Public research institutes buy small robot carriers through joint tenders. Their staff build test rigs for indoor goods transport and need a low, flat mecanum-wheeled mobile robot platform that carries a rig or a load on its top. It has to pass along aisles about half a metre wide, and to move ahead, sideways and diagonally and turn on the spot in the small test bays between them.

The halls are dry, with smooth floors and short ramps. No beacons or reflectors may be fixed in them, so the platform has to find its position with what it carries. Trained staff work beside it. They must be able to stop it by hand at once, and it must then hold still, on a ramp too. After a stop they must be able to push it clear.

The institutes keep such equipment for many years and repair it in their own workshops. Wearing parts should be catalogue items where possible and be changeable with ordinary tools. Existing fixtures are held by M5 screws in rows 25 mm apart. One person should be able to lift the bare platform.

This is a middle-priced product: tenders weigh price against service life. About 100 are needed a year.

| Need | Target or limit |
|---|---|
| Payload while driving | 120 kg |
| Load standing on the top | 2,000 N |
| Speed, ahead and sideways | 1 m/s |
| Ramp with payload, driving and parked | 5° |
| Work on one charge | 8 h |
| Width | at most 450 mm |
| Length over everything | at most 800 mm |
| Height of the load surface | at most 190 mm |
| Mass without payload | at most 25 kg |
| Fixtures | M5, rows 25 mm apart |

**Design reasoning**

**1. Loads at one wheel**

I assume 22 kg for the platform.
- Standing load: (2,000 + 216) / 4 = 554 N a wheel.
- Ramp with 120 kg: 142 × 9.81 × sin 5° = 121 N, plus 3 % rolling drag, 42 N.

**2. Wheel size and motor place**

The wheel is Ø90 and 48 wide. A Ø120 wheel raises both the axle and the motor above it, about 29 mm in all. The load surface would go from 168 to 197 mm, past the limit.

The gearmotor is 123 mm long. In line with the axle, its Ø38 case would hang 26 mm above the floor, with brake, encoder and leads open to knocks. So each motor lies across the top of its wheel, 98 mm up, and drives it by a belt. The belts run outside the wheels, which brings the width to 408 mm over their guards, of the 450 allowed. Between the motor tails 92 mm remain, for the 90 mm holders of the stop button and the scanner.

**3. Torque from floor to motor**

- Need on the ramp: 163.2 N × 0.045 m / 4 = 1.84 Nm a wheel.
- Reduction: 14:1 planetary gearhead, then HTD 5M pulleys with 20 and 36 teeth, 25.2:1 in all.
- Rated: 0.12 Nm × 25.2 × 0.77 = 2.33 Nm. At the 6.5 A limit it is 4.32 Nm.
- Speed: 1 m/s is 212 rpm at the wheel and 5,350 rpm at the motor.
- Brake: 0.15 × 25.2 = 3.8 Nm, against 1.4 Nm of pull down the ramp with 120 kg.

Diagonal travel uses two wheels. Up the ramp they need about 163 / 2 × 0.707 × 0.045 = 2.6 Nm each, so that is for short climbs only. They also turn √2 times faster, so diagonal speed is held to 0.7 m/s.

**4. Rollers**

Eight rollers a wheel, Ø20 × 46, stand at 45° on a 35 mm radius. Each hands over to the next 22.4 mm from its middle.

In sideways travel the rollers' surface runs √2 times as fast as the platform, so plain bushes would add about 0.1 × 2.5 / 10 × √2 = 3.5 % drag, more than doubling the rolling drag. I use two HK0509 needle bearings. At the hand-over one carries at most 554 × 39.2 / 33.6 = 650 N, of 2,080 N static.

The tread is polyurethane on a steel core, 3 mm thick in the middle. A hardened Ø5 pin sits 3 mm deep in a lug at each end. One lug takes at most 520 N: 520 / (5 × 3) = 35 MPa.

**5. One drive module for every corner**

A milled housing carries two cheeks, with a sealed 6001 bearing in each, on both sides of the wheel. The outer one sees up to 440 N from the floor and about 390 N from a 300 N belt pull, against roughly 2.4 kN static. Two dowels run through both cheeks and line the bearings up. The housing is drilled alike on both sides, so one part serves all corners. The motor plate slides on slots to tension the belt.

The belts hang 62 mm below the skirts and would pinch there. So a printed guard, right- or left-handed, closes in each belt and its wheel pulley. As the shafts end only 0.5 mm inside the sides, its skin lies outside the skirt, 4 mm thick and hollowed by 1 mm over the shaft. Three M3 screws hold it on the skirt.

There is no suspension. A pivoting axle would keep four wheels down, but it leaves three points of support, and a load set near a corner could tip the platform. I rely on the frame's twist instead.

**6. Frame and load surface**

A bent sheet tub would need inserts and flat seats for the modules. Two extruded cross beams and two side beams give both. With 2,000 N at mid-length, each side beam sees 500 N × 274 mm = 137 Nm, about 15 MPa. Two Ø6 dowels set each module's height on its cross beam.

The deck is 3.04 mm sheet, bent down into corner skirts. A 100 × 10 × 424 rail on it has four slots at 25 mm pitch for M5 slot nuts. The deck buttons end 2.1 mm below the rail's top, so a flat load can't press them.

**7. Stop, push and charge**

The stop button's two contacts each open a relay. Motors and brakes lose supply and the spring brakes close. Once the stop button is twisted out again, a button at the rear lifts all four brakes, so the platform can be pushed.

Peak current is 4 × 6.5 A, plus brakes and logic, about 28 A. The main switch is a 30 A breaker and the pack gives 40 A. The pack holds 25.2 V × 20 Ah = 504 Wh.

**8. Finding its way**

A camera in the middle looks at the floor through a 64 mm window, with its own ring of lamps. A laser scanner at the rear sees obstacles there.

**9. Cables**

Each gearmotor's two leads pass a Ø20 bush in the cross beam to the drive board on its side. Long leads are clipped along the side beams. No lead crosses a moving joint; free loops let the deck lift and the battery unplug.

**Making, at 100 a year**

- Side beams, cross beams, rail: extruded 6063-T6, sawn and drilled. Screw ports and slots run the full length.
- Deck, tray, interface plate, battery cradle and straps: 5052-H32, laser cut, bent where needed. The deck's inside bend radius equals its thickness.
- Housing, cheeks: milled 6061-T6. Motor plate: 6061-T6, laser cut and bored.
- Rims and hub: turned 6061-T6. The rims' roller seats are milled, with 45° flanks.
- Shaft: C45, turned, bearing seats ground. Skirt posts: stainless 303, turned.
- Roller cores: free-cutting steel, turned. Thrust rings: phosphor bronze, turned. Treads: moulded onto the cores.
- Pins: ground shafting, only the ends worked.
- End holders, corner caps, cable bushes, camera shroud, belt guards: printed PETG, which needs no tooling.
- Battery pad: cut foam. Boards: FR4.
- Bought: gearmotors with brake and encoder, pulleys, belts, bearings, battery, computer, camera, scanner, switches, sockets, fasteners.

**Assembly**

1. Dowel and screw the four beams together.
2. Press bearings and thrust rings into the rollers. Press the keyed hub and shaft together, add the rims, then each roller and its pin.
3. Fit the inner cheek, wheel, outer cheek, gearmotor and belt to each housing. Bolt the modules on from inside the bay.
4. Mount both end holders.
5. Load the tray with switch, camera, computer and boards, and screw it on from below.
6. Add the battery and plug the harness, the pack last.
7. Lower the deck, screw it down and add the rail.
8. Slide a guard over each belt from outside and screw it to the skirt.

For service, 12 screws free the belt guards, and 28 more the rail and deck. Belts, boards and battery are then open from above.

**Check**

| Target | Verdict |
|---|---|
| 120 kg driving | Met by calculation on the level and lengthwise on the ramp, with all four wheels down; whether the frame twists enough for that is to be tested |
| 2,000 N standing | To be tested: beams and rollers are calculated for a central load shared by four wheels, not for one off the middle or an uneven floor. Likely missed with a point load in mid-rail: between the cross beams the rail alone would see 2,000 × 388 / 4 = 194 Nm, about 230 MPa, over the yield of 6063-T6; it must be made deeper, for which 22 mm of height are left |
| 1 m/s | To be tested: the motor must hold 5,350 rpm under load |
| 5° ramp | Lengthwise 1.84 of 2.33 Nm, and the brakes hold 2.7 times the pull, or twice the 121 / 2 × 0.707 × 0.045 = 1.9 Nm when parked diagonally; driving diagonally 2.6 Nm, over the rating, so only briefly, and how long the windings bear it has to be worked out; sideways to be tested |
| 8 h | Likely missed, to be tested: a 60 W mean uses 480 of 504 Wh, and the computer shuts down before the pack is empty; a larger pack is needed, sized from the measured draw; it adds mass, and the motor leads that pass its ends may have to move |
| Width | Met, 408 of 450 mm over the belt guards; turning on the spot sweeps a circle of 764 mm, and the buyers have yet to say whether their test bays have that room |
| Length | Met, 695 of 800 mm from stop button to scanner |
| Height | Met, 168 of 190 mm |
| Mass | 22.2 kg estimated, which leaves 2.8 kg for all the changes asked for here; to be weighed with them. The model has no handles: where one person grips it must be settled and tried |
| M5 rows | Met, with M5 slot nuts, which the user adds |
| Position without beacons | To be tested on the buyers' floors |
| Stop, then push clear | Not met at the scanner end or with a flat pack; stopping distance to be tested; pushing needs charge in the pack and the stop button out again, and its force with 120 kg is to be measured |
| Repair | Partly met: belts, gearmotors complete with plate and pinion, battery and whole rollers change with hand tools; wheel bearings need a puller, roller bearings and hub a press, and the rollers are no catalogue items |
| Service life | Not shown: the wear of treads, roller bearings, belts and gearmotors has to be worked out for 8 h days, then run on a rig |
| Price | Not costed |

Weak spots, all still open:
- The rims run 2 mm and the cheeks and belt guards 7 mm above the floor, so it needs smooth floors; which joints and sills it must cross is a question to the buyers.
- Over each gearhead a slot 10 mm high stays open at the platform's end; whether a finger gets from there to the belt is to be tested. The belt guards stand out furthest at the sides and, being printed, may crack in a knock and bare the belt; if a knock test cracks them, they need a tougher material.
- The scanner looks out of one end and is no safety device. The only stop button is at the other end. A second one must go in beside the scanner; its place below the scanner's view, and a way for its lead past those that fill the holder, have to be worked out. Safety-rated detection of people must stop the drives in every direction of travel; its reach follows from the stopping distance, and it raises the price. The model that follows has none of the changes asked for in this list and the table, and all of them must be in it before release.
- With a flat pack the brakes stay shut. Their release needs a small reserve battery of its own, which the stop button must cut off too and for which room has to be found.
- At each frame corner, 554 N × 50 mm loads two M5 screws 31 mm apart with about 0.9 kN each, near what their friction holds. The deck has to share this; to be tested.

design.py (build123d, millimetres) builds the pieces and their assembly, and ends with product, the parts list, where each made piece names the folder of its shop programs. Its other words: bodies: what moves as one, the first standing still; joins: how the copies of a body hold; joints: a tree, each at 0 in the pose drawn; couples: gears, screws, belts and cables; rolls: how it runs on the floor; cables: drawn only; order: each copy with the way it comes from, and how far; show: about six seconds of the product at work; along: threaded on before the wire is fixed; carries: the load of its use; yearly: how many are made in a year; spec: the ratings, loads, sizes and flows of such a product; drives: what moves each axis; tools: tool points with their payload; unit: two parts of one bought reducer or screw. Part 1 of 3:

FILE: design.py
import math

from build123d import *


# Body
WIDTH, LENGTH, HEIGHT = 400, 640, 158
DECK_T = 3.04  # also its inside bend radius
UNDER = HEIGHT - DECK_T
EDGE_BREAK = 0.3  # milled on the cut edges of deck, rail and tray that a hand meets
DECK_CORNER = 23
LIP_H = 12.5
FLAT_X, FLAT_Y = WIDTH / 2 - 2 * DECK_T, LENGTH / 2 - 2 * DECK_T  # where the bends begin
SKIRT_FROM, SKIRT_BOTTOM, SKIRT_KNEE, SKIRT_SHOULDER, SKIRT_R = 213, 77, 102, 142, 3
SKIRT_HEEL_R = 1  # takes the point off each skirt's square corner
NOTCH_MOUTH, NOTCH_FLOOR, NOTCH_Y = 96, 48, 287
DECK_SCREW_X, DECK_SCREW_Y = (70, 170), (203, 225)
CAP_SCREW_IN, CAP_H, CAP_TONGUE = 20, 16, 9
RAIL_W, RAIL_H, RAIL_L, RAIL_PITCH, RAIL_FOOT = 100, 10, 424, 25, 90
RAIL_SLOT, RAIL_CHAMBER, RAIL_LIP, RAIL_FLOOR, RAIL_ARCH = 6, 11, 1.8, 2, 6.5  # slot 6, for M5 slot nuts
RAIL_SCREW_Y = 200
PANEL_W, PANEL_L, PANEL_Y, SHEET_T = 92, 42, -249, 1.9
BUTTONS, BUTTON_D, PANEL_SCREW = [(-26, -2), (14, -2)], 7, (38, 7)  # from the interface plate's middle
BUTTON_TRAVEL, BUTTON_NUT_H = 1.5, 2.5
BUTTON_NECK = DECK_T + SHEET_T + BUTTON_NUT_H
BUTTON_CAP_H = 2

# Frame
BEAM_H = 76
FLOOR = UNDER - BEAM_H
SIDE_X, SIDE_W, SIDE_WALL, SIDE_SOLE = 176.5, 20, 3, 5
RIBS, RIB_PITCH, RIB_Z, RIB_GROOVE, RIB_DEPTH = 15, 3.3, 115, 1.8, 1
CROSS_Y, CROSS_W, CROSS_FLANGE, CROSS_BAY_WALL, CROSS_END_WALL = 194, 40, 6, 3, 5
FRAME_END = CROSS_Y + CROSS_W
PORT_Y, PORT_Z, PORT_D, PORT_DEPTH = 224, (94, 125), 8, 16
PORT_WEB = FRAME_END - PORT_Y + PORT_D / 2  # through the end wall and a screw port
FRAME_DOWEL_D, FRAME_DOWEL_L, FRAME_DOWEL_Z = 3, 12, 2.5  # sets each side beam level with the cross beams
CABLE_X, CABLE_Z, CABLE_HOLE, CABLE_WAY = 85, 109.5, 24, 20  # a motor's plug, 17.7 across its corners, passes beside the encoder's lead
TRAY_W, TRAY_L, WINDOW = 384, 444, 64
TRAY_UNDER = FLOOR - SHEET_T
TRAY_END_X, TRAY_END_Y, TRAY_SIDE_Y = (-130, 0, 130), 212, 80
VENT_L, VENT_W, VENT_PITCH, VENTS = 40, 4, 10, 7  # a row under each board

# Wheel: z along the axle from the wheel's middle
WHEEL_R, TRACK, WHEELBASE = 45, 286, 548
ROLLERS, ROLLER_R, ROLLER_ANGLE = 8, 10, 45
ROLLER_CIRCLE = WHEEL_R - ROLLER_R
ROLLER_L, TREAD_END_D, TREAD_EDGE = 46, 13.35, 0.5  # the barrel that rolls on a circle; the next one takes over 22.4 from its middle
CORE_END_D, CORE_NECK, CORE_D, CORE_BELLY, CORE_LEAD = 10.6, 1, 14, 18, 0.3  # under 3 of tread in the middle and 1.5 at the hand-over
CORE_GROOVE_D, CORE_GROOVE_W, CORE_GROOVE_AT = 11.5, 2, 9.5  # they key the tread against the thrust along the roller
NEEDLE_D, NEEDLE_L, NEEDLE_CUP, NEEDLE_PLAY = 9, 9, 0.5, 0.03
THRUST_D, THRUST_FLANGE, THRUST_L, THRUST_BORE, THRUST_LEAD = 10, 0.5, 1.5, 5.3, 0.2  # the bronze ring at each end of a roller
NEEDLE_AT = ROLLER_L / 2 - THRUST_L - 0.2 - NEEDLE_L
SHIM, END_PLAY = (5.05, 10, 0.2), 0.1  # DIN 988 5 x 10 x 0.2, on which the ring runs, and the play at each end
WASHER = (5.3, 10, 1)  # bore, outside and thickness of ISO 7089 M5
PIN_D, PIN_THREAD, PIN_LEAD = 5, 7, 0.3  # a through axle, seated in a reamed bore in each lug
LUG_IN = ROLLER_L / 2 + THRUST_FLANGE + END_PLAY + SHIM[2]  # the lug's two faces, along the pin
LUG_OUT = LUG_IN + 3
PIN_END = LUG_OUT + 0.2  # each screw tightens on the pin, not on the lug; its head stays inside the rim, 2.4 off the floor
RIM_D, RIM_IN, RIM_OUT, RIM_RECESS_D, RIM_WEB = 86, 12, 24, 52, 20.5
SEAT_FLOOR, SEAT_WIDE, SEAT_END = 21.4, 5.3, 30  # the groove that a roller's end lies in, 0.5 clear of the moulded tread
HEAD_ROOM, HEAD_END = 4.5, 30  # the groove that a screw's head and its key lie in
HUB_D, HUB_SPIGOT, HUB_END, HUB_CIRCLE, HUB_SCREWS, HUB_THREAD = 46, 22, 20, 17.5, 3, 10
DOWEL_D, DOWEL_PLAY = 4, 0.03
PRESS = 0.02  # how much smaller than a needle bearing or a bush its seat is
SHAFT_D, SHAFT_FROM, SHAFT_TO = 12, -34, 56.5
JOURNAL_D, STUB_D = SHAFT_D + 0.005, SHAFT_D - 0.02  # k5 under the inner rings; f7 under the pulley, so that the outer bearing slides over it
HUB_BORE, HUB_PRESS, COLLAR_D = 14, 0.03, 15.8  # the hub is pressed on against the collar; the bearings stop on collar and seat
KEY_W, KEY_L, KEY_SEAT, KEY_RISE = 4, 16, 2.5, 1.8  # DIN 6885 A 4 x 4
CLIP_GROOVE_D, CLIP_GROOVE_W = 11.5, 1.1  # DIN 471 12 x 1
BEARING_D, BEARING_W = 28, 8  # 6001-2RS C3; its outer ring is a push fit, J7

# Drive module: x from the axle toward the robot's end, y up from the axle, z along the axle
CHEEK_IN, CHEEK_T, CHEEK_R, CHEEK_TOP, CHEEK_ARM, CHEEK_SHELF, CHEEK_HORN = 26, 5, 38, 100, -18, 61, 54
CHEEK_OUT = CHEEK_IN + CHEEK_T
BOSS_D, BOSS_H, BEARING_LIP_D = 34, 4.5, 24.5
BEARING_FROM = CHEEK_OUT - BEARING_W
CLIP_AT = CHEEK_OUT + 0.1
CHEEK_HOLE, CHEEK_HOLE_D = (-7, -20), 4.5
BACK = FRAME_END - WHEELBASE / 2
FRONT = (LENGTH - WHEELBASE) / 2
APRON_T, APRON_BOTTOM, APRON_TOP = 4, 24, 56
ARCH_R, CRADLE_R = WHEEL_R + 3, 20
POSTS, CHEEK_SCREW = [(-28, 52), (-28, 90)], (3, 54)
CHEEK_DOWELS, CHEEK_DOWEL_D, CHEEK_DOWEL_L = [(-28, 71), (35, 44)], 6, 60  # both go through both cheeks, and hold the bearings in line
PLATE_SCREWS, PLATE_T, PLATE_EDGE, PLATE_SLIDE = [(-8, 70), (-8, 101)], 4.76, 7, 2
MODULE_SCREW_APART, MODULE_SCREW_Z = 26, (107, 143)
MODULE_DOWEL_D, MODULE_DOWEL_L, MODULE_DOWEL_DEPTH, DOWEL_LEAD = 6, 16, 10, 0.4  # one between each pair of screws sets the wheel's height and camber
POST_L, POST_HEX, POST_STUD, POST_DEPTH = 21.9, 9.525, 15, 12
BELT_PITCH, BELT_W, BELT_TEETH, PULLEY_TEETH, PINION_TEETH = 5, 15, 59, 36, 20  # HTD 295-5M-15
BELT_CENTRES, BELT_LEAN = 76.44, 20
BELT_LAND, BELT_BACK = 0.572, 1.168  # inside and outside the pitch line
MOTOR = (BELT_CENTRES * math.sin(math.radians(BELT_LEAN)), BELT_CENTRES * math.cos(math.radians(BELT_LEAN)))
PULLEY_FROM, PULLEY_W, PULLEY_FLANGE, PULLEY_D, PINION_D = 33.5, 19, 1.25, 65, 36
PULLEY_MIDDLE = PULLEY_FROM + PULLEY_W / 2
BUSH_D, BUSH_SMALL_D, BUSH_L, BUSH_SCREW_D, BUSH_SCREW_L, PULLEY_HUB_D = 35.2, 32.1, 22.3, 6.35, 12.7, 53  # taper bush 1008
BUSH_FROM = 32.7  # clear of the circlip; the pulley's hub then stands 2.5 proud of its flange
GEAR_D, GEAR_L, GEAR_PILOT, GEAR_CIRCLE, GEAR_SHAFT_D, GEAR_SHAFT_L, GEAR_RATIO = 38, 55, 22, 15.5, 10, 26.5, 14
GEAR_COLLAR_D, PINION_FROM = 12, PULLEY_FROM - CHEEK_IN  # the shaft's shoulder, on which the pinion stops
PARALLEL_KEY_B, PARALLEL_KEY_H, PARALLEL_KEY_L, PARALLEL_KEY_CHAMFER = 3, 3, 16, 0.2  # the pinion's key, DIN 6885 A
GEAR_KEY_SEAT, GEAR_KEY_RISE = 1.8, 1.4  # good for 3.9 N m reversing, against 2.6 at a braked stop
GEAR_KEY_FLOOR, GEAR_KEY_AT = GEAR_SHAFT_D / 2 - GEAR_KEY_SEAT, PINION_FROM + PULLEY_W / 2
GEAR_SLEEVE = 24  # the part of its length that lies over the motor
PILOT_PLAY = 0.04
MOTOR_D, MOTOR_L, BRAKE_L, ENCODER_L, ROTOR_SHAFT_D = 32, 72, 13, 7, 5
MOTOR_FRONT = GEAR_SLEEVE - GEAR_L
MOTOR_TAIL = MOTOR_FRONT - MOTOR_L

# Belt guard: x and y as in the drive module, z outward from the deck's skirt
GUARD_T, GUARD_WALL, GUARD_WEB, GUARD_GAP, GUARD_POCKET = 4, 2.5, 2, 0.4, 1  # a skin on the skirt, and walls that reach in to the cheek
GUARD_FROM = (WIDTH - TRACK) / 2
GUARD_DEPTH = GUARD_FROM - CHEEK_OUT - GUARD_GAP
GUARD_END, GUARD_NOSE, GUARD_TOP = FRONT + 0.5 + GUARD_WALL, 20, SKIRT_SHOULDER - WHEEL_R - GUARD_GAP
GUARD_RIM, GUARD_SILL, GUARD_SIDE, GUARD_ROOF = SKIRT_BOTTOM - WHEEL_R - GUARD_GAP, 44, -12, 26  # the skin leaves the skirt's screws free
GUARD_HOLES = [(-22, 38), (38, 40), (-4, 88)]

# End holders: y outward from the cross beam, z up from their underside
HOLDER_W, HOLDER_L, HOLDER_Z, HOLDER_H, HOLDER_RIM, HOLDER_WALL, HOLDER_BACK = 90, 88, 99, 55.5, 4, 4, 5
HOLDER_SCREW_X, HOLDER_SCREW_Z = 35, (12, PORT_Z[1] - HOLDER_Z)
COVER_LIP, COVER_ROOM = 1.6, 11.5  # the lip in the stop holder behind which each screw's round cover snaps, and the room for its fingers
STOP_AT, STOP_TILT, STOP_PANEL, STOP_D, STOP_L, STOP_TRAVEL = (0, 61.5, 39.5), 20, 3, 16, 20, 4
SCOOP_D, SCOOP_MOUTH, SCOOP_Z = 33, (41, 38), 61
SCANNER_D, SCANNER_H, SCANNER_Y, SCANNER_Z, SCANNER_SCREW_X = 66, 40, 102, 20, 15
SHELF_UNDER, TUNNEL = -10, 16  # the shelf under the scanner, with a way to each socket
SOCKET_X, SOCKET_Y, SOCKET_Z, SOCKET_WALL = 30, 123, 2, 3  # charging and network sockets beside the scanner, the brake release between them
KEY_EAVE = 2.5  # a side way's roof is raised where the key passes to the lower screw
RELEASE_WELL = 10  # the release button lies in a well, its cap 2 behind the face
SOCKET_D, SOCKET_L, SOCKET_FLANGE = 12, 15, 15.4  # M12 x 1, for plugs to 22 across
ANTENNA, ANTENNA_Y, ANTENNA_LEAD_X = (40, 15, 1.2), 86, -5  # under the shelf, outside the aluminium body

# The bay
SHROUD_W, SHROUD_H, SHROUD_WALL, SHROUD_TOP, SHROUD_SCREWS, SHROUD_BOSS_H = 84, 44, 2.4, 4, 74, 8
CAMERA_W, CAMERA_H, CAMERA_SCREWS, LENS_D = 36, 22, 26, 14
BOARD_T, STANDOFF_H = 1.6, 10
BOARD_Z = TRAY_UNDER + STANDOFF_H
LIGHT_BOARD, LIGHT_HOLES, LIGHT_BORE, LIGHT_SOCKET = (60, 60), (50, 50), 22, (0, 24)
LIGHT_Z = FLOOR + SHROUD_H - SHROUD_TOP - SHROUD_BOSS_H
DRIVE_BOARD, DRIVE_HOLES, DRIVE_X = (120, 80), (90, 70), 118
DRIVE_SOCKETS = {"power": (0, -31), "bus": (0, 33), "motor": (52, -16), "encoder": (53, 14)}  # motor and encoder at both ends
POWER_BOARD, POWER_HOLES, POWER_Y = (160, 110), (130, 100), -122
POWER_SOCKETS = {"battery": (50, 46), "pilot": (73, 0), "left power": (-59, 36), "right power": (-59, 19), "left bus": (-73, -4), "right bus": (73, -24),
                 "computer": (-73, -29), "lamps": (-45, -48), "reset": (18, -48), "stop": (0, -48), "on": (-18, -48), "release": (50, -48), "resistor": (-8, 48)}
# Plugs: length, width, height over the socket, and the socket's top above the board's underside
PLUGS = {"XT60": (15.8, 8.4, 10, 11.7), "XT30": (10.5, 5.4, 8, 11.7), "VH 4": (15.8, 8, 5, 12.8), "PH 2": (5.8, 4.5, 2, 7.3),
         **{f"XH {pins}": (2.3 + 2.5 * pins, 5.7, 3, 8.7) for pins in (9, 6, 5, 4, 2)}}
PLUG_DEPTH = 5
PLUG_NOSES = {"VH": (5.2, -0.8, PLUG_DEPTH), "XH": (4.1, 0, PLUG_DEPTH), "PH": (2.9, 0.05, 4.5)}  # what goes into a JST socket: width, offset and depth
POWER_PLUGS = {"battery": ("XT60", 180), "pilot": ("XH 2", 90), "left power": ("XT30", 0), "right power": ("XT30", 0), "left bus": ("XH 6", 90), "right bus": ("XH 6", 90),
               "computer": ("XH 9", 90), "lamps": ("PH 2", 0), "reset": ("XH 2", 0), "stop": ("XH 4", 0), "on": ("XH 2", 0),
               "release": ("XH 2", 0), "resistor": ("XT30", 180)}  # kind and turn
DRIVE_PLUGS = {"power": ("XT30", 0), "bus": ("XH 6", 0), "motor": ("VH 4", 90), "encoder": ("XH 5", 90)}
VOLTS, MOTOR_AMPS, BRAKE_AMPS = 25.2, 6.5, 0.2  # the motors' current is the drive boards' limit
COMPUTER, COMPUTER_HOLES, COMPUTER_AT = (70, 100, 22), (58, 88), (-130, -125)
BATTERY, BATTERY_Y, PAD_T, PAD_SQUEEZE = (236, 80, 64), 125, 3, 1
CRADLE_W, CRADLE_H, STRAP_W, STRAP_SCREWS, BATTERY_PLAY = 116, 22, 25, (180, 104), 1.6
BATTERY_Z = FLOOR + SHEET_T + PAD_T - PAD_SQUEEZE
BATTERY_SOCKET_X, BATTERY_SOCKET_Z, BATTERY_SOCKET_L = 50, 52, 7  # the XT60 is on the pack's front and the charging XT30 on its right end, both open from above
SWITCH_AT, SWITCH, SWITCH_D, SWITCH_NECK, SWITCH_TRAVEL = (157, 100), (15, 20, 24), 12, 7, 5  # the main switch, worked from under the right side
RESISTOR_AT, RESISTOR_BODY, RESISTOR_FOOT, RESISTOR_OHMS = (130, -135), (50, 15, 16), 2.5, 2.7  # the braking resistor
RESISTOR_HOLES = [(s * 19.85, s * 10.7) for s in (1, -1)]
LEAD_OFF, LEAD_Z, UPPER_LEAD_Z = 4, 134, 143  # the long leads, clipped along the side beams
LEAD_CLIPS = [(-20, LEAD_Z), (120, LEAD_Z), (-50, UPPER_LEAD_Z), (90, UPPER_LEAD_Z)]

# Screws
PITCH = {3: 0.5, 4: 0.7, 5: 0.8, 6: 1}
CLEAR = {3: 3.4, 4: 4.5, 5: 5.5, 6: 6.6}
SUNK = {3: 6.8, 4: 9, 5: 11.3}  # countersinks for ISO 10642
TAPPING_PILOT, STANDOFF_HOLE, INSERT_HOLE = 2.3, 4.2, 4
CLINCH = {3: (4.2, 6.3, 1.5), 4: (5.4, 7.9, 2)}  # a clinch nut's hole, outside and height

UP = (Align.CENTER, Align.CENTER, Align.MIN)
DOWN = (Align.CENTER, Align.CENTER, Align.MAX)
SIDES = (1, -1)
CORNERS = [(1, -1), (-1, -1), (1, 1), (-1, 1)]
CORNER_NAMES = ["front right", "front left", "rear right", "rear left"]
SLANT = math.sin(math.radians(ROLLER_ANGLE))


def facing(at, out, across=None):
    """A place whose z points along out."""
    return Location(Plane(origin=at, x_dir=across, z_dir=out))


def grid(apart, middle=(0, 0)):
    return [(middle[0] + sx * apart[0] / 2, middle[1] + sy * apart[1] / 2) for sx, sy in CORNERS]


def polar(r, angle):
    return r * math.cos(math.radians(angle)), r * math.sin(math.radians(angle))


def tangent(point, centre, r, side):
    """Where a line from the point touches the circle."""
    dx, dy = point[0] - centre[0], point[1] - centre[1]
    x, y = polar(r, math.degrees(math.atan2(dy, dx) + side * math.acos(r / math.hypot(dx, dy))))
    return centre[0] + x, centre[1] + y


def hole(d, depth):
    Cylinder(d / 2, depth, align=DOWN, mode=Mode.SUBTRACT)


def countersink(d):
    Cone(0, d / 2, d / 2, align=DOWN, mode=Mode.SUBTRACT)


def sunk_hole(size, depth):
    hole(CLEAR[size], depth)
    countersink(SUNK[size])


def tapped_hole(size, depth):
    """Blind: drilled three pitches deeper than its thread."""
    hole(size, depth)
    hole(size - PITCH[size], depth + 3 * PITCH[size])


def dowel_hole(d, depth, further=0.5):
    """Blind: reamed as deep as the dowel sits, and drilled a little further."""
    hole(d + DOWEL_PLAY, depth)
    hole(d - 0.2, depth + further)
    countersink(d + 2 * DOWEL_LEAD)


def turned(*points):
    """The half section of a round piece, from (radius, z) corners."""
    return Face(Wire.make_polygon([(r, 0, z) for r, z in points]))


DECK_SCREWS = [(sx * x, sy * y) for sx, sy in CORNERS for x in DECK_SCREW_X for y in DECK_SCREW_Y]
SKIRT_SCREWS = [(sx, sy * (WHEELBASE / 2 + x), WHEEL_R + y) for sx, sy in CORNERS for x, y in POSTS]
GUARD_SCREWS = [(sx, sy * (WHEELBASE / 2 + x), WHEEL_R + y) for sx, sy in CORNERS for x, y in GUARD_HOLES]
CAP_SCREWS = grid((WIDTH - 2 * CAP_SCREW_IN, LENGTH - 2 * CAP_SCREW_IN))
RAIL_SCREWS = grid((2 * RAIL_PITCH, 2 * RAIL_SCREW_Y))
TRAY_SCREWS = [(x, sy * TRAY_END_Y) for sy in SIDES for x in TRAY_END_X] + grid((2 * SIDE_X + SIDE_W, 2 * TRAY_SIDE_Y))
STANDOFFS = [p for s in SIDES for p in grid(DRIVE_HOLES[::-1], (s * DRIVE_X, 0))] + grid(POWER_HOLES, (0, POWER_Y))
VENT_ROWS = [(DRIVE_X, 0), (-DRIVE_X, 0), (0, POWER_Y)]
MODULE_SCREWS = [(s * MODULE_SCREW_APART / 2, z) for s in SIDES for z in MODULE_SCREW_Z]
HOLDER_SCREWS = [(s * HOLDER_SCREW_X, z) for z in HOLDER_SCREW_Z for s in SIDES]
GEAR_SCREWS = [polar(GEAR_CIRCLE, 45 + 90 * k) for k in range(4)]
RIM_SCREWS = [polar(HUB_CIRCLE, 360 * k / HUB_SCREWS) for k in range(HUB_SCREWS)]
RIM_DOWEL = (-HUB_CIRCLE, 0)
RESISTOR_SCREWS = [(RESISTOR_AT[0] + x, RESISTOR_AT[1] + y) for x, y in RESISTOR_HOLES]
FRAME_DOWEL_Y = CROSS_Y + CROSS_W / 2


# ---- Body


def skirt_outline():
    """A side of the deck below its bend, y along the robot and z up: a lip between two corner skirts."""
    half = [(SKIRT_FROM, HEIGHT - LIP_H), (SKIRT_FROM, SKIRT_BOTTOM), (LENGTH / 2, SKIRT_BOTTOM), (LENGTH / 2, SKIRT_KNEE),
            (LENGTH / 2 - DECK_CORNER, SKIRT_SHOULDER), (LENGTH / 2 - DECK_CORNER, UNDER - DECK_T)]
    with BuildSketch() as side:
        Polygon(*half, *[(-y, z) for y, z in half[::-1]], align=None)
        fillet(side.vertices().filter_by(lambda v: abs(v.X) > LENGTH / 2 - 1), SKIRT_R)
        fillet(side.vertices().group_by(Axis.Y)[0].filter_by(lambda v: abs(v.X) < SKIRT_FROM + 1), SKIRT_HEEL_R)
    return side.sketch


def deck_outline():
    """The deck's flat top, with its cut corners and a notch for each holder."""
    quarter = [(FLAT_X, LENGTH / 2 - DECK_CORNER), (WIDTH / 2 - DECK_CORNER, FLAT_Y), (NOTCH_MOUTH / 2, FLAT_Y), (NOTCH_FLOOR / 2, NOTCH_Y)]
    half = quarter + [(-x, y) for x, y in quarter[::-1]]
    return half + [(-x, -y) for x, y in half]


def make_deck():
    lip_l = WIDTH / 2 - DECK_CORNER - NOTCH_MOUTH / 2
    with BuildSketch() as bend:
        Circle(2 * DECK_T)
        Circle(DECK_T, mode=Mode.SUBTRACT)
        Rectangle(2 * DECK_T, 2 * DECK_T, align=Align.MIN, mode=Mode.INTERSECT)
    with BuildSketch() as lip:
        add(bend.sketch)
        with Locations((DECK_T, 0)):
            Rectangle(DECK_T, LIP_H - 2 * DECK_T, align=(Align.MIN, Align.MAX))
    skirt = skirt_outline()
    with BuildPart() as deck:
        with BuildSketch(Plane.XY.offset(UNDER)):
            Polygon(*deck_outline(), align=None)
        extrude(amount=DECK_T)
        for s in SIDES:
            with BuildSketch(Plane((s * FLAT_X, 0, UNDER - DECK_T), (s, 0, 0), (0, -s, 0))):
                add(bend.sketch)
            extrude(amount=LENGTH / 2 - DECK_CORNER, both=True)
            with BuildSketch(Plane((s * WIDTH / 2, 0, 0), (0, s, 0), (s, 0, 0))):
                add(skirt)
            extrude(amount=DECK_T, dir=(-s, 0, 0))
        for sx, sy in CORNERS:
            with BuildSketch(Plane((sx * (NOTCH_MOUTH + lip_l) / 2, sy * FLAT_Y, UNDER - DECK_T), (0, sy, 0), (sy, 0, 0))):
                add(lip.sketch)
            extrude(amount=lip_l / 2, both=True)
        with Locations(*[(x, y, HEIGHT) for x, y in DECK_SCREWS]):
            sunk_hole(4, DECK_T)
        with Locations(*[facing((s * WIDTH / 2, y, z), (s, 0, 0)) for s, y, z in SKIRT_SCREWS]):
            sunk_hole(5, DECK_T)
        with Locations(*[facing((s * WIDTH / 2, y, z), (s, 0, 0)) for s, y, z in GUARD_SCREWS]):
            hole(3, DECK_T)
        with Locations(*[(x, y, HEIGHT) for x, y in CAP_SCREWS]):
            sunk_hole(3, DECK_T)
        with Locations(*[(x, y, HEIGHT) for x, y in RAIL_SCREWS]):
            hole(CLEAR[4], DECK_T)
        with Locations((0, PANEL_Y, HEIGHT)):
            with Locations(*BUTTONS):
                hole(BUTTON_D + 0.2, DECK_T)
            with Locations(PANEL_SCREW):
                hole(3, DECK_T)
    return deck.part


def make_corner_cap():
    """About the deck's corner, z from the deck's top; the deck lies toward -x and -y."""
    gap, tip, bend = 0.3, 2.5, 2 * DECK_T
    root = [(-bend, gap - DECK_CORNER), (gap - DECK_CORNER, -bend)]
    with BuildPart() as cap:
        with BuildSketch():
            Polygon((0, gap - DECK_CORNER), (0, tip - DECK_CORNER), (tip - DECK_CORNER, 0), (gap - DECK_CORNER, 0), *root[::-1], align=None)
        extrude(amount=-CAP_H)
        fillet(cap.edges().group_by(Axis.Z)[-1].sort_by(SortBy.LENGTH)[-1], DECK_T)
        with BuildSketch(Plane.XY.offset(-CAP_H)) as tongue:
            Polygon(*root, *[(x - CAP_TONGUE, y - CAP_TONGUE) for x, y in root[::-1]], align=None)  # the tongue under the deck
            chamfer(tongue.vertices().group_by(Axis((0, 0, 0), (1, 1, 0)))[0], 3)
        extrude(amount=CAP_H - DECK_T)
        with Locations((-CAP_SCREW_IN, -CAP_SCREW_IN, -DECK_T)):
            hole(INSERT_HOLE, 7)
    return cap.part


def rail_section():
    chamber = [(RAIL_SLOT / 2, RAIL_H), (RAIL_SLOT / 2, RAIL_H - RAIL_LIP), (RAIL_CHAMBER / 2, RAIL_H - RAIL_LIP), (RAIL_CHAMBER / 2, RAIL_H / 2), (RAIL_SLOT / 2, RAIL_FLOOR)]
    edge = [(RAIL_FOOT / 2, 0), (RAIL_FOOT / 2, RAIL_FLOOR), (RAIL_W / 2, RAIL_H - 3), (RAIL_W / 2, RAIL_H)]
    with BuildSketch() as section:
        Polygon(*edge, *[(-x, z) for x, z in edge[::-1]], align=None)
        with GridLocations(RAIL_PITCH, 0, 4, 1):
            Polygon(*chamber[::-1], *[(-x, z) for x, z in chamber], align=None, mode=Mode.SUBTRACT)
        with GridLocations(RAIL_PITCH, 0, 3, 1):
            Circle(RAIL_ARCH, mode=Mode.SUBTRACT)
        fillet(section.vertices(), 0.5)
    return section.sketch


def make_top_rail():
    section = rail_section()
    with BuildPart() as rail:
        with BuildSketch(Plane.XZ):
            add(section)
        extrude(amount=RAIL_L / 2, both=True)
        with Locations(*[(x, y, RAIL_H) for x, y in RAIL_SCREWS]):
            sunk_hole(4, RAIL_H)
    return rail.part


def make_interface_plate():
    with BuildPart() as plate:
        with BuildSketch():
            RectangleRounded(PANEL_W, PANEL_L, 4)
            with Locations(*BUTTONS):
                Circle((BUTTON_D + 0.2) / 2, mode=Mode.SUBTRACT)
            with Locations(PANEL_SCREW):
                Circle(CLEAR[3] / 2, mode=Mode.SUBTRACT)
        extrude(amount=SHEET_T)
    return plate.part


def holder_block():
    """What both end holders share: the box under the deck, and the rim that fills the deck's notch."""
    floor = NOTCH_Y - FRAME_END + 0.5
    knee = floor + (HOLDER_W - NOTCH_FLOOR) / (NOTCH_MOUTH - NOTCH_FLOOR) * (FLAT_Y - NOTCH_Y) + 0.3
    rim = [(NOTCH_FLOOR / 2 - 0.3, floor), (HOLDER_W / 2, knee), (HOLDER_W / 2, HOLDER_L)]
    with BuildPart() as block:
        Box(HOLDER_W, HOLDER_L, HOLDER_H, align=(Align.CENTER, Align.MIN, Align.MIN))
        with BuildSketch(Plane.XY.offset(HOLDER_H)):
            Polygon(*rim, *[(-x, y) for x, y in rim[::-1]], align=None)
        extrude(amount=HOLDER_RIM)
        fillet(block.edges().filter_by(Axis.Z).group_by(Axis.Y)[-1], 2)
        with Locations(*[facing((x, HOLDER_L, z), (0, 1, 0)) for x, z in HOLDER_SCREWS]):
            hole(CLEAR[4], HOLDER_L)  # the key reaches each screw from outside
    return block.part


COVERS = [facing((x, HOLDER_L, z), (0, 1, 0)) for x, z in HOLDER_SCREWS]
STOP_SEAT = facing(STOP_AT, (0, *polar(1, STOP_TILT)), (1, 0, 0))


def make_stop_holder():
    block = holder_block()

    def behind_panel(z):
        return STOP_AT[1] - STOP_PANEL / math.cos(math.radians(STOP_TILT)) - (z - STOP_AT[2]) * math.tan(math.radians(STOP_TILT))

    with BuildPart() as holder:
        add(block)
        with BuildSketch(Plane(STOP_SEAT)):
            Circle(SCOOP_D / 2)
        with BuildSketch(Plane((0, HOLDER_L + 0.5, SCOOP_Z), (1, 0, 0), (0, 1, 0))):
            Ellipse(*SCOOP_MOUTH)
        loft(mode=Mode.SUBTRACT)
        with BuildSketch(Plane.YZ):
            Polygon((HOLDER_BACK, HOLDER_WALL), (behind_panel(HOLDER_WALL), HOLDER_WALL), (behind_panel(HOLDER_H), HOLDER_H), (HOLDER_BACK, HOLDER_H), align=None)
        extrude(amount=HOLDER_W / 2 - HOLDER_WALL, both=True, mode=Mode.SUBTRACT)
        with Locations(STOP_SEAT):
            hole(STOP_D + 0.3, STOP_PANEL + 1)  # 16 mm panel hole
        with Locations(facing((0, HOLDER_BACK, HOLDER_WALL + TUNNEL / 2 + 0.5), (0, 1, 0))):
            hole(TUNNEL, HOLDER_BACK)  # for the leads
        with Locations(*COVERS):
            hole(HOLE_PLUG_HOLE, COVER_LIP)
        with BuildSketch(Plane.XZ.offset(COVER_LIP - HOLDER_L)):
            with Locations(*HOLDER_SCREWS):
                RegularPolygon(COVER_ROOM / 2, 8, major_radius=False, rotation=22.5)
        extrude(amount=HOLE_PLUG_DEEP, mode=Mode.SUBTRACT)
        with BuildSketch(Plane((0, HOLDER_L, 3.5), (1, 0, 0), (0, 1, 0))):
            SlotOverall(26, 3)
        extrude(amount=-1.2, taper=45, mode=Mode.SUBTRACT)
    return holder.part


def make_scanner_holder():
    block, forward, room_end = holder_block(), (Align.CENTER, Align.MIN, Align.MIN), NOTCH_Y - FRAME_END
    with BuildPart() as holder:
        with Locations((0, 0, SHELF_UNDER)):
            Box(HOLDER_W, SOCKET_Y, SCANNER_Z - SHELF_UNDER, align=forward)
        fillet(holder.edges().filter_by(Axis.Z).group_by(Axis.Y)[-1], 2)
        add(block)
        with Locations((0, SCANNER_Y, SCANNER_Z)):
            Cylinder(SCANNER_D / 2 + 1, HOLDER_H, align=UP, mode=Mode.SUBTRACT)
        with Locations(*[facing((x, SOCKET_Y, z), (0, 1, 0)) for x, z in HOLDER_SCREWS if z < SCANNER_Z]):
            hole(CLEAR[4], SOCKET_Y)
        with Locations((0, HOLDER_BACK, SOCKET_Z - TUNNEL / 2)):
            Box(HOLDER_W - 2 * HOLDER_WALL, room_end - HOLDER_BACK, HOLDER_H - SHELF_UNDER, align=forward, mode=Mode.SUBTRACT)
        for x, start, end in ((-SOCKET_X, room_end, SOCKET_Y - SOCKET_WALL), (SOCKET_X, room_end, SOCKET_Y - SOCKET_WALL),
                              (0, room_end, SOCKET_Y - RELEASE_WELL - SOCKET_WALL), (0, SOCKET_Y - RELEASE_WELL, SOCKET_Y)):
            with BuildSketch(Plane.XZ.offset(-end)):
                with Locations((x, SOCKET_Z)):
                    Rectangle(TUNNEL, TUNNEL)  # the sockets' square flanges can't turn in them
                    Polygon((-TUNNEL / 2, TUNNEL / 2), (TUNNEL / 2, TUNNEL / 2), (0, TUNNEL), align=None)
                    if x:
                        s = x / SOCKET_X
                        Polygon((s * TUNNEL / 2, TUNNEL / 2), (s * TUNNEL / 2, TUNNEL / 2 + KEY_EAVE), (s * KEY_EAVE, TUNNEL), (0, TUNNEL), align=None)
            extrude(amount=end - start, mode=Mode.SUBTRACT)
        with Locations((0, SCANNER_Y - TUNNEL, SOCKET_Z)):
            Box(TUNNEL, TUNNEL, SCANNER_Z - SOCKET_Z, align=UP, mode=Mode.SUBTRACT)  # for the scanner's lead
        with Locations(facing((0, HOLDER_BACK, CABLE_Z - HOLDER_Z), (0, 1, 0))):
            hole(CABLE_WAY, HOLDER_BACK)
        for x, back, d in ((-SOCKET_X, 0, SOCKET_D), (0, RELEASE_WELL, BUTTON_D), (SOCKET_X, 0, SOCKET_D)):
            with Locations(facing((x, SOCKET_Y - back, SOCKET_Z), (0, 1, 0))):
                hole(d + 0.3, SOCKET_WALL)
        with Locations(*[facing((s * SCANNER_SCREW_X, SCANNER_Y, 0), (0, 0, -1)) for s in SIDES]):
            sunk_hole(3, SCANNER_Z)
            Cylinder(SUNK[3] / 2, -SHELF_UNDER, align=UP, mode=Mode.SUBTRACT)
        with Locations((ANTENNA_LEAD_X, ANTENNA_Y, SHELF_UNDER)):
            Cylinder(2.5, SOCKET_Z - SHELF_UNDER, align=UP, mode=Mode.SUBTRACT)
    return holder.part


# ---- Frame


def side_beam_section():
    """x outward from the inner face, y up from the underside."""
    with BuildSketch() as section:
        Rectangle(SIDE_W, BEAM_H, align=Align.MIN)
        fillet(section.vertices().group_by(Axis.Y)[-1].sort_by(Axis.X)[-1], DECK_T)
        fillet(section.vertices().group_by(Axis.Y)[0], 1)
        with Locations((SIDE_W / 2, (BEAM_H + SIDE_SOLE - SIDE_WALL) / 2)):
            RectangleRounded(SIDE_W - 2 * SIDE_WALL, BEAM_H - SIDE_SOLE - SIDE_WALL, 1, mode=Mode.SUBTRACT)
        with Locations((SIDE_W, RIB_Z - FLOOR)), GridLocations(0, RIB_PITCH, 1, RIBS):
            Polygon((0, RIB_GROOVE / 2), (-RIB_DEPTH, RIB_GROOVE / 4), (-RIB_DEPTH, -RIB_GROOVE / 4), (0, -RIB_GROOVE / 2), align=None, mode=Mode.SUBTRACT)
    return section.sketch


def make_side_beam():
    section = side_beam_section()
    with BuildPart() as beam:
        with BuildSketch(Plane.XZ):
            add(section)
        extrude(amount=FRAME_END, both=True)
        with Locations(*[facing((SIDE_W, s * PORT_Y, z - FLOOR), (1, 0, 0)) for s in SIDES for z in PORT_Z]):
            hole(9.5, SIDE_WALL)  # lets the screw's head through; the skirt covers it
            hole(CLEAR[5], SIDE_W)
        with Locations(*[facing((SIDE_W / 2, s * TRAY_SIDE_Y, 0), (0, 0, -1)) for s in SIDES]):
            hole(4, SIDE_SOLE)
        with Locations(*[facing((0, s * FRAME_DOWEL_Y, FRAME_DOWEL_Z), (-1, 0, 0)) for s in SIDES]):
            dowel_hole(FRAME_DOWEL_D, FRAME_DOWEL_L / 2 + 0.5)
    return beam.part


def cross_beam_section():
    """x from the bay toward the robot's end, y up from the underside."""
    port = PORT_Y - CROSS_Y
    with BuildSketch() as room:
        with Locations((CROSS_BAY_WALL, CROSS_FLANGE)):
            Rectangle(CROSS_W - CROSS_BAY_WALL - CROSS_END_WALL, BEAM_H - 2 * CROSS_FLANGE, align=Align.MIN)
        with Locations(*[(port + PORT_D / 2, z - FLOOR) for z in PORT_Z]):
            SlotCenterToCenter(PORT_D, PORT_D, mode=Mode.SUBTRACT)
        fillet(room.vertices().filter_by(lambda v: abs(v.X - port) > 1), 0.8)
    with BuildSketch() as section:
        RectangleRounded(CROSS_W, BEAM_H, 1, align=Align.MIN)
        add(room.sketch, mode=Mode.SUBTRACT)
        with Locations(*[(port, z - FLOOR) for z in PORT_Z]):
            Circle((5 - PITCH[5]) / 2, mode=Mode.SUBTRACT)
    return section.sketch


CROSS_TOP_HOLES = [(x, y - CROSS_Y) for x, y in DECK_SCREWS + RAIL_SCREWS if y > 0]
CROSS_BOLT_HOLES = [(s * TRACK / 2 + x, z - FLOOR) for s in SIDES for x, z in MODULE_SCREWS]
CROSS_DOWEL_HOLES = [(s * TRACK / 2, z - FLOOR) for s in SIDES for z in MODULE_SCREW_Z]
BOLT_ACCESS_D = 11


def make_cross_beam():
    section = cross_beam_section()
    with BuildPart() as beam:
        with BuildSketch(Plane.YZ):
            add(section)
        extrude(amount=SIDE_X, both=True)
        with Locations(*[facing((s * SIDE_X, PORT_Y - CROSS_Y, z - FLOOR), (s, 0, 0)) for s in SIDES for z in PORT_Z]):
            hole(5, PORT_DEPTH)
        with Locations(*[(x, y, BEAM_H) for x, y in CROSS_TOP_HOLES], *[(x, TRAY_END_Y - CROSS_Y, CROSS_FLANGE) for x in TRAY_END_X]):
            hole(4, CROSS_FLANGE)
        with Locations(*[facing((x, 0, z), (0, -1, 0)) for x, z in CROSS_BOLT_HOLES]):
            hole(BOLT_ACCESS_D, CROSS_BAY_WALL)
            hole(CLEAR[6], CROSS_W)
        with Locations(*[facing((x, CROSS_W, z), (0, 1, 0)) for x, z in CROSS_DOWEL_HOLES]):
            hole(MODULE_DOWEL_D + DOWEL_PLAY, CROSS_END_WALL + 1)
            countersink(MODULE_DOWEL_D + 2 * DOWEL_LEAD)
        with Locations(*[facing((s * SIDE_X, FRAME_DOWEL_Y - CROSS_Y, FRAME_DOWEL_Z), (s, 0, 0)) for s in SIDES]):
            dowel_hole(FRAME_DOWEL_D, FRAME_DOWEL_L / 2)
        with Locations(*[facing((x, 0, CABLE_Z - FLOOR), (0, -1, 0)) for x in (-CABLE_X, 0, CABLE_X)]):
            hole(CABLE_HOLE, CROSS_W)
        with Locations(*[facing((x, CROSS_W, HOLDER_Z + z - FLOOR), (0, 1, 0)) for x, z in HOLDER_SCREWS]):
            hole(4, PORT_WEB + 1)
    return beam.part


def make_cable_bush():
    """Leads the cables through both walls of a cross beam."""
    bore, outside, flange = CABLE_WAY / 2, CABLE_HOLE / 2 - 0.12, CABLE_HOLE / 2 + 2.5
    with BuildPart() as bush:
        revolve(turned((bore + 1, 2), (flange, 2), (flange, 0), (outside, 0), (outside, 0.5 - CROSS_W), (outside - 0.5, -CROSS_W), (bore + 0.8, -CROSS_W), (bore, 0.8 - CROSS_W), (bore, 1)), Axis.Z)
    return bush.part


def make_tray():
    with BuildPart() as tray:
        with BuildSketch():
            RectangleRounded(TRAY_W, TRAY_L, 5)
            RectangleRounded(WINDOW, WINDOW, 8, mode=Mode.SUBTRACT)
            for places, d in ((TRAY_SCREWS, CLEAR[4]), (STANDOFFS, STANDOFF_HOLE), (grid(STRAP_SCREWS, (0, BATTERY_Y)), CLINCH[4][0]),
                              (RESISTOR_SCREWS, CLINCH[3][0]), ([SWITCH_AT], SWITCH_D + 0.3),
                              (grid((SHROUD_SCREWS, SHROUD_SCREWS)) + grid(COMPUTER_HOLES, COMPUTER_AT), CLEAR[3])):
                with Locations(*places):
                    Circle(d / 2, mode=Mode.SUBTRACT)
            with Locations(*VENT_ROWS), GridLocations(0, VENT_PITCH, 1, VENTS):
                SlotOverall(VENT_L, VENT_W, mode=Mode.SUBTRACT)  # air for the boards
        extrude(amount=SHEET_T)
    return tray.part


# ---- Wheel


def core_radius(z):
    """On the cone between the belly and the neck."""
    return (CORE_D - (CORE_D - CORE_END_D) * (z - CORE_BELLY / 2) / (ROLLER_L / 2 - CORE_NECK - CORE_BELLY / 2)) / 2


CORE_HALF = [(CORE_END_D / 2, ROLLER_L / 2), (CORE_END_D / 2, ROLLER_L / 2 - CORE_NECK),
             (core_radius(CORE_GROOVE_AT + CORE_GROOVE_W), CORE_GROOVE_AT + CORE_GROOVE_W), (CORE_GROOVE_D / 2, CORE_GROOVE_AT + CORE_GROOVE_W),
             (CORE_GROOVE_D / 2, CORE_GROOVE_AT), (core_radius(CORE_GROOVE_AT), CORE_GROOVE_AT), (CORE_D / 2, CORE_BELLY / 2)]
CORE_OUTLINE = CORE_HALF + [(r, -z) for r, z in CORE_HALF[::-1]]


def make_roller_core():  # its belly is knurled, and it is primed before the tread is moulded on
    end = ROLLER_L / 2
    with BuildPart() as core:
        revolve(turned((0, end), *CORE_OUTLINE, (0, -end)), Axis.Z)
        with Locations(*[facing((0, 0, s * end), (0, 0, s)) for s in SIDES]):
            countersink(NEEDLE_D + 2 * CORE_LEAD)
        Hole((NEEDLE_D - PRESS) / 2)
    return core.part


def make_thrust_ring():
    """Takes the roller's thrust, and keeps the grease in the needles; z = 0 is the underside of its flange.
    Greased bronze bears a PV of 1.8 MPa m/s: a standing wheel, going aslant, asks 0.65 with 120 kg and 1.0 with 2000 N."""
    bore, spigot = THRUST_BORE / 2, NEEDLE_D / 2
    with BuildPart() as ring:
        revolve(turned((bore, THRUST_FLANGE), (THRUST_D / 2, THRUST_FLANGE), (THRUST_D / 2, 0), (spigot, 0), (spigot, THRUST_LEAD - THRUST_L),
                       (spigot - THRUST_LEAD, -THRUST_L), (bore, -THRUST_L)), Axis.Z)
    return ring.part


def barrel():
    """The tread's outside, as a solid."""
    end = ROLLER_L / 2
    with BuildPart() as solid:
        with BuildSketch(Plane.YZ) as half:
            with BuildLine():
                ThreePointArc((TREAD_END_D / 2, -end), (ROLLER_R, 0), (TREAD_END_D / 2, end))
                Polyline((TREAD_END_D / 2, end), (0, end), (0, -end), (TREAD_END_D / 2, -end))
            make_face()
            fillet(half.vertices().group_by(Axis.X)[-1], TREAD_EDGE)
        revolve(axis=Axis.Z)
    return solid.part


def make_roller_tread():
    """Polyurethane of 95 Shore A: the rated load squeezes it by a fifth at most."""
    outside = barrel()
    with BuildPart() as tread:
        add(outside)
        revolve(turned((0, ROLLER_L / 2), *CORE_OUTLINE, (0, -ROLLER_L / 2)), Axis.Z, mode=Mode.SUBTRACT)
    return tread.part


def make_roller_pin():
    """The needles' raceway, from h6 shafting with a skin of 60 HRC; its soft core is tapped M3 at each end."""
    with BuildPart() as pin:
        Cylinder(PIN_D / 2, 2 * PIN_END)
        chamfer(pin.edges().filter_by(GeomType.CIRCLE), PIN_LEAD)
        with Locations(*[facing((0, 0, s * PIN_END), (0, 0, s)) for s in SIDES]):
            tapped_hole(3, PIN_THREAD)
    return pin.part


SEAT_MIDDLE = 2 * LUG_IN * SLANT - SEAT_FLOOR - SEAT_WIDE / 2  # across the groove, from the roller's middle
HEAD_MIDDLE, HEAD_FLOOR = (LUG_OUT + HEAD_ROOM) * SLANT, (LUG_OUT - HEAD_ROOM) * SLANT


def rim_groove(floor_w, depth):
    """A groove with 45 degree flanks and a round end: floor on z = 0, open to +z, running out along +x."""
    with BuildPart() as groove:
        with BuildSketch(Plane.YZ):
            Polygon(*([(-floor_w / 2, 0)] if floor_w else []), (floor_w / 2, 0), (floor_w / 2 + depth, depth), (-floor_w / 2 - depth, depth), align=None)
        extrude(amount=RIM_D / 4)
        Cone(floor_w / 2, floor_w / 2 + depth, depth, arc_size=180, rotation=(0, 0, 90), align=None)
    return groove.part


def roller_place(hand, k):
    """z along roller k, x radially out; hand is 1 for a right-hand wheel and -1 for a left-hand one."""
    return Rot(0, 0, 360 * k / ROLLERS) * facing((ROLLER_CIRCLE, 0, 0), (0, hand * SLANT, SLANT), (1, 0, 0))


def make_rim_right():
    seat, head_seat = rim_groove(SEAT_WIDE, SEAT_FLOOR - RIM_IN + 1), rim_groove(0, RIM_OUT - HEAD_FLOOR + 1)
    with BuildPart() as rim:
        revolve(turned((HUB_SPIGOT / 2, RIM_IN + 0.5), (HUB_SPIGOT / 2 + 0.5, RIM_IN), (RIM_D / 2 - 0.5, RIM_IN), (RIM_D / 2, RIM_IN + 0.5), (RIM_D / 2, RIM_OUT - 0.5),
                       (RIM_D / 2 - 0.5, RIM_OUT), (RIM_RECESS_D / 2, RIM_OUT), (RIM_RECESS_D / 2, RIM_WEB), (HUB_SPIGOT / 2, RIM_WEB)), Axis.Z)
        with PolarLocations(0, ROLLERS):
            with Locations(Location((SEAT_END, SEAT_MIDDLE, SEAT_FLOOR), (180, 0, 0))):
                add(seat, mode=Mode.SUBTRACT)
            with Locations((HEAD_END, HEAD_MIDDLE, HEAD_FLOOR)):
                add(head_seat, mode=Mode.SUBTRACT)
        with Locations(*[roller_place(1, k) * Pos(0, 0, LUG_OUT + 1) for k in range(ROLLERS)]):
            hole(PIN_D + DOWEL_PLAY, LUG_OUT - LUG_IN + 2)
        with Locations(*[(x, y, RIM_WEB) for x, y in RIM_SCREWS]):
            sunk_hole(4, RIM_WEB - RIM_IN)
        with Locations((*RIM_DOWEL, RIM_WEB)):
            hole(DOWEL_D + DOWEL_PLAY, RIM_WEB - RIM_IN)
    return rim.part


def make_rim_left():
    return mirror(make_rim_right(), Plane.XZ)


SPIGOT_PLAY, HUB_LEAD = 0.04, 0.3
HUB_HALF = [(HUB_D / 2, RIM_IN - 0.5), (HUB_D / 2 - 0.5, RIM_IN), ((HUB_SPIGOT - SPIGOT_PLAY) / 2, RIM_IN), ((HUB_SPIGOT - SPIGOT_PLAY) / 2, HUB_END - 0.5),
            ((HUB_SPIGOT - SPIGOT_PLAY) / 2 - 0.5, HUB_END)]


def make_wheel_hub():
    bore = HUB_BORE / 2
    half = HUB_HALF + [(bore + HUB_LEAD, HUB_END), (bore, HUB_END - HUB_LEAD)]
    with BuildPart() as hub:
        revolve(turned(*half, *[(r, -z) for r, z in half[::-1]]), Axis.Z)
        with BuildSketch():
            Rectangle(bore + KEY_RISE, KEY_W, align=(Align.MIN, Align.CENTER))
        extrude(amount=CHEEK_OUT, both=True, mode=Mode.SUBTRACT)
        with Locations(*[facing((x, y, s * RIM_IN), (0, 0, s)) for x, y in RIM_SCREWS for s in SIDES]):
            hole(4 - PITCH[4], RIM_IN)
            hole(4, HUB_THREAD)
        with Locations((*RIM_DOWEL, RIM_IN)):
            hole(DOWEL_D + DOWEL_PLAY, 2 * RIM_IN)
    return hub.part


KEYS = [(HUB_BORE / 2 - KEY_SEAT, 0), (SHAFT_D / 2 - KEY_SEAT, PULLEY_MIDDLE)]  # each keyway's floor and middle
SHAFT_STEPS = [(JOURNAL_D, SHAFT_FROM, -BEARING_FROM), (HUB_BORE + HUB_PRESS, -BEARING_FROM, HUB_END), (COLLAR_D, HUB_END, BEARING_FROM),
               (JOURNAL_D, BEARING_FROM, CLIP_AT + CLIP_GROOVE_W / 2), (STUB_D, CLIP_AT + CLIP_GROOVE_W / 2, SHAFT_TO)]
SHAFT_LEAD, SEAT_LEAD = 0.5, 0.2

def make_wheel_shaft():
    with BuildPart() as shaft:
        for d, start, end in SHAFT_STEPS:
            with Locations((0, 0, start)):
                Cylinder(d / 2, end - start, align=UP)
        rims = shaft.edges().filter_by(GeomType.CIRCLE).group_by(Axis.Z)
        chamfer(rims[0] + rims[-1], SHAFT_LEAD)
        chamfer(shaft.edges().filter_by(GeomType.CIRCLE).filter_by(lambda e: abs(e.arc_center.Z + BEARING_FROM) < 0.01).sort_by(SortBy.RADIUS)[-1], SEAT_LEAD)
        for s in SIDES:
            near, far = s * CLIP_AT, s * (CLIP_AT + CLIP_GROOVE_W)
            revolve(turned((CLIP_GROOVE_D / 2, near), (SHAFT_D, near), (SHAFT_D, far), (CLIP_GROOVE_D / 2, far)), Axis.Z, mode=Mode.SUBTRACT)
        for floor, z in KEYS:
            with BuildSketch(Plane.YZ.offset(floor)):
                with Locations((0, z)):
                    SlotOverall(KEY_L, KEY_W, rotation=90)
            extrude(amount=KEY_W, mode=Mode.SUBTRACT)
    return shaft.part


# ---- Drive module

HOUSING_THREAD = {"post": 12, "screw": 10, "bolt": 13}  # depths


def housing_outline():
    foot, top, throat = FLOOR - WHEEL_R, UNDER - WHEEL_R, tangent((0, UNDER - WHEEL_R), MOTOR, CRADLE_R, 1)
    with BuildSketch() as outline:
        Polygon((BACK, foot), (0, foot), (0, APRON_BOTTOM), (FRONT, APRON_BOTTOM), (FRONT, APRON_TOP), (MOTOR[0], APRON_TOP), throat, (0, top), (BACK, top), align=None)
        Circle(ARCH_R, mode=Mode.SUBTRACT)
        with Locations(MOTOR):
            Circle(CRADLE_R, mode=Mode.SUBTRACT)
        fillet(outline.vertices().filter_by(lambda v: v.X > FRONT - 0.1 or v.Y > top - 0.1), 1)
    return outline.sketch


def make_housing():
    outline = housing_outline()
    with BuildPart() as housing:
        extrude(outline, amount=CHEEK_OUT, both=True)
        with Locations(*[(FRONT - APRON_T, 0, s * (CHEEK_IN + CHEEK_T / 2)) for s in SIDES]):
            Box(2 * FRONT, HEIGHT, CHEEK_T, align=(Align.MAX, Align.MIN, Align.CENTER), mode=Mode.SUBTRACT)  # the cheeks lie behind the apron
        for s in SIDES:
            with Locations(*[facing((x, y, s * CHEEK_IN), (0, 0, s)) for x, y in POSTS + PLATE_SCREWS]):
                tapped_hole(5, HOUSING_THREAD["post"])
            with Locations(facing((*CHEEK_SCREW, s * CHEEK_IN), (0, 0, s))):
                tapped_hole(4, HOUSING_THREAD["screw"])
        with Locations(*[(x, y, CHEEK_IN) for x, y in CHEEK_DOWELS]):
            hole(CHEEK_DOWEL_D + DOWEL_PLAY, 2 * CHEEK_IN)
        with Locations(*[facing((BACK, z - WHEEL_R, 0), (-1, 0, 0)) for z in MODULE_SCREW_Z]):
            dowel_hole(MODULE_DOWEL_D, MODULE_DOWEL_DEPTH, 1)
        with Locations(*[facing((BACK, z - WHEEL_R, x), (-1, 0, 0)) for x, z in MODULE_SCREWS]):
            tapped_hole(6, HOUSING_THREAD["bolt"])
    return housing.part


def cheek_outline():
    nose = (FRONT - APRON_T - 0.1, APRON_BOTTOM)
    with BuildSketch() as outline:
        Polygon((-CHEEK_R, 0), tangent(nose, (0, 0), CHEEK_R, -1), nose, (nose[0], CHEEK_HORN), (MOTOR[0], CHEEK_HORN), (MOTOR[0], CHEEK_SHELF),
                (CHEEK_ARM, CHEEK_SHELF), (CHEEK_ARM, CHEEK_TOP), (-CHEEK_R, CHEEK_TOP), align=None)
        Circle(CHEEK_R)
        with Locations(MOTOR):
            Circle(CRADLE_R + PLATE_SLIDE, mode=Mode.SUBTRACT)
        fillet(outline.vertices().filter_by(lambda v: v.Y > CHEEK_SHELF - 0.1 and v.X < 0), 5.5)
    return outline.sketch


def make_cheek_right():
    """z = 0 is the face that lies on the housing; the boss stands toward the wheel."""
    outline = cheek_outline()
    with BuildPart() as cheek:
        extrude(outline, amount=CHEEK_T)
        Cylinder(BOSS_D / 2, BOSS_H, align=DOWN)
        with Locations((0, 0, CHEEK_T)):
            hole(BEARING_D, BEARING_W)
            hole(BEARING_LIP_D, CHEEK_T + BOSS_H)
            countersink(BEARING_D + 0.8)
            with Locations(*POSTS):
                hole(CLEAR[5], CHEEK_T)
            with Locations(*CHEEK_DOWELS):
                hole(CHEEK_DOWEL_D + DOWEL_PLAY, CHEEK_T)
            with Locations(CHEEK_SCREW):
                sunk_hole(4, CHEEK_T)
            with Locations(CHEEK_HOLE):
                hole(CHEEK_HOLE_D, CHEEK_T)
        with Locations(*[facing((x, y, 0), (0, 0, -1)) for x, y in CHEEK_DOWELS]):
            countersink(CHEEK_DOWEL_D + 2 * DOWEL_LEAD)
    return cheek.part


def make_cheek_left():
    return mirror(make_cheek_right(), Plane.XY)


def motor_plate_outline():
    (x, low), (_, high) = PLATE_SCREWS
    shoulder = (x + PLATE_EDGE, high + PLATE_EDGE)
    with BuildSketch() as outline:
        Polygon((x - PLATE_EDGE, low - PLATE_EDGE), (MOTOR[0], low - PLATE_EDGE), tangent(shoulder, MOTOR, CRADLE_R, -1), shoulder, (x - PLATE_EDGE, high + PLATE_EDGE), align=None)
        with Locations(MOTOR):
            Circle(CRADLE_R)
        fillet(outline.vertices().filter_by(lambda v: v.X < MOTOR[0] - CRADLE_R / 2), 4)
        with Locations(*PLATE_SCREWS):
            SlotCenterToCenter(PLATE_SLIDE, CLEAR[5], rotation=90 - BELT_LEAN, mode=Mode.SUBTRACT)  # to tension the belt
    return outline.sketch


def make_motor_plate():
    outline = motor_plate_outline()
    with BuildPart() as plate:
        extrude(outline, amount=PLATE_T / 2, both=True)
        with Locations((*MOTOR, PLATE_T / 2)):
            hole(GEAR_PILOT + PILOT_PLAY, PLATE_T)  # the gearhead's pilot
            with Locations(*GEAR_SCREWS):
                hole(CLEAR[3], PLATE_T)
    return plate.part


POST_RELIEF_D, POST_RELIEF_W, POST_MOUTH = 3.8, 2, 6.4


def make_skirt_post():
    """M5 stud, which clamps the outer cheek; M5 inside, for the skirt. The shim under it is chosen to suit the bent deck."""
    with BuildPart() as post:
        with BuildSketch():
            RegularPolygon(POST_HEX / 2, 6, major_radius=False)
        extrude(amount=POST_L)
        revolve(turned((0, 0), (0, -POST_STUD), (1.9, -POST_STUD), (2.5, 0.6 - POST_STUD), (2.5, -POST_RELIEF_W), (POST_RELIEF_D / 2, -POST_RELIEF_W), (POST_RELIEF_D / 2, 0)), Axis.Z)
        with Locations((0, 0, POST_L)):
            tapped_hole(5, POST_DEPTH)
            countersink(POST_MOUTH)  # so that the screw's head bears on the skirt alone
    return post.part


def make_belt_guard_left():
    """Slides over the belt from outside: its walls pass below the skirt and beyond the skirt's end."""
    nose, inner = (GUARD_END, GUARD_NOSE), (GUARD_END - GUARD_WALL, GUARD_NOSE)
    room_r, roof = CHEEK_R - GUARD_WALL, GUARD_TOP - GUARD_WALL
    with BuildSketch() as outline:
        Polygon((-CHEEK_R, 0), tangent(nose, (0, 0), CHEEK_R, -1), nose, (GUARD_END, GUARD_TOP), (GUARD_SIDE, GUARD_TOP),
                (GUARD_SIDE, GUARD_SILL), (-CHEEK_R, GUARD_SILL), align=None)
        Circle(CHEEK_R)
    with BuildSketch() as room:  # for the belt, and for the skirt
        Polygon((-room_r, 0), tangent(inner, (0, 0), room_r, -1), inner, (inner[0], roof), (GUARD_ROOF, roof), (GUARD_ROOF, HEIGHT),
                (-HEIGHT, HEIGHT), (-HEIGHT, GUARD_RIM), (-room_r, GUARD_RIM), align=None)
        Circle(room_r)
    with BuildSketch() as walls:
        add(outline.sketch)
        add(room.sketch, mode=Mode.SUBTRACT)
    with BuildPart() as guard:
        extrude(outline.sketch, amount=GUARD_T)
        with BuildSketch(Plane.XY.offset(-GUARD_DEPTH)):
            add(walls.sketch)
        extrude(amount=GUARD_DEPTH)
        with BuildSketch(Plane.XY.offset(-GUARD_DEPTH)):
            with Locations(MOTOR):
                Rectangle(inner[0] - MOTOR[0], roof - MOTOR[1], align=Align.MIN)
                Circle(CRADLE_R + 1, mode=Mode.SUBTRACT)
        extrude(amount=GUARD_WEB)  # closes the corner beside the motor plate
        with Locations(*[(x, y, GUARD_T) for x, y in GUARD_HOLES]):
            sunk_hole(3, GUARD_T)
        with Locations(facing((0, 0, 0), (0, 0, -1))):
            hole(PULLEY_HUB_D, GUARD_POCKET)  # room for the shaft's end
    return guard.part


def make_belt_guard_right():
    return mirror(make_belt_guard_left(), Plane.XZ)
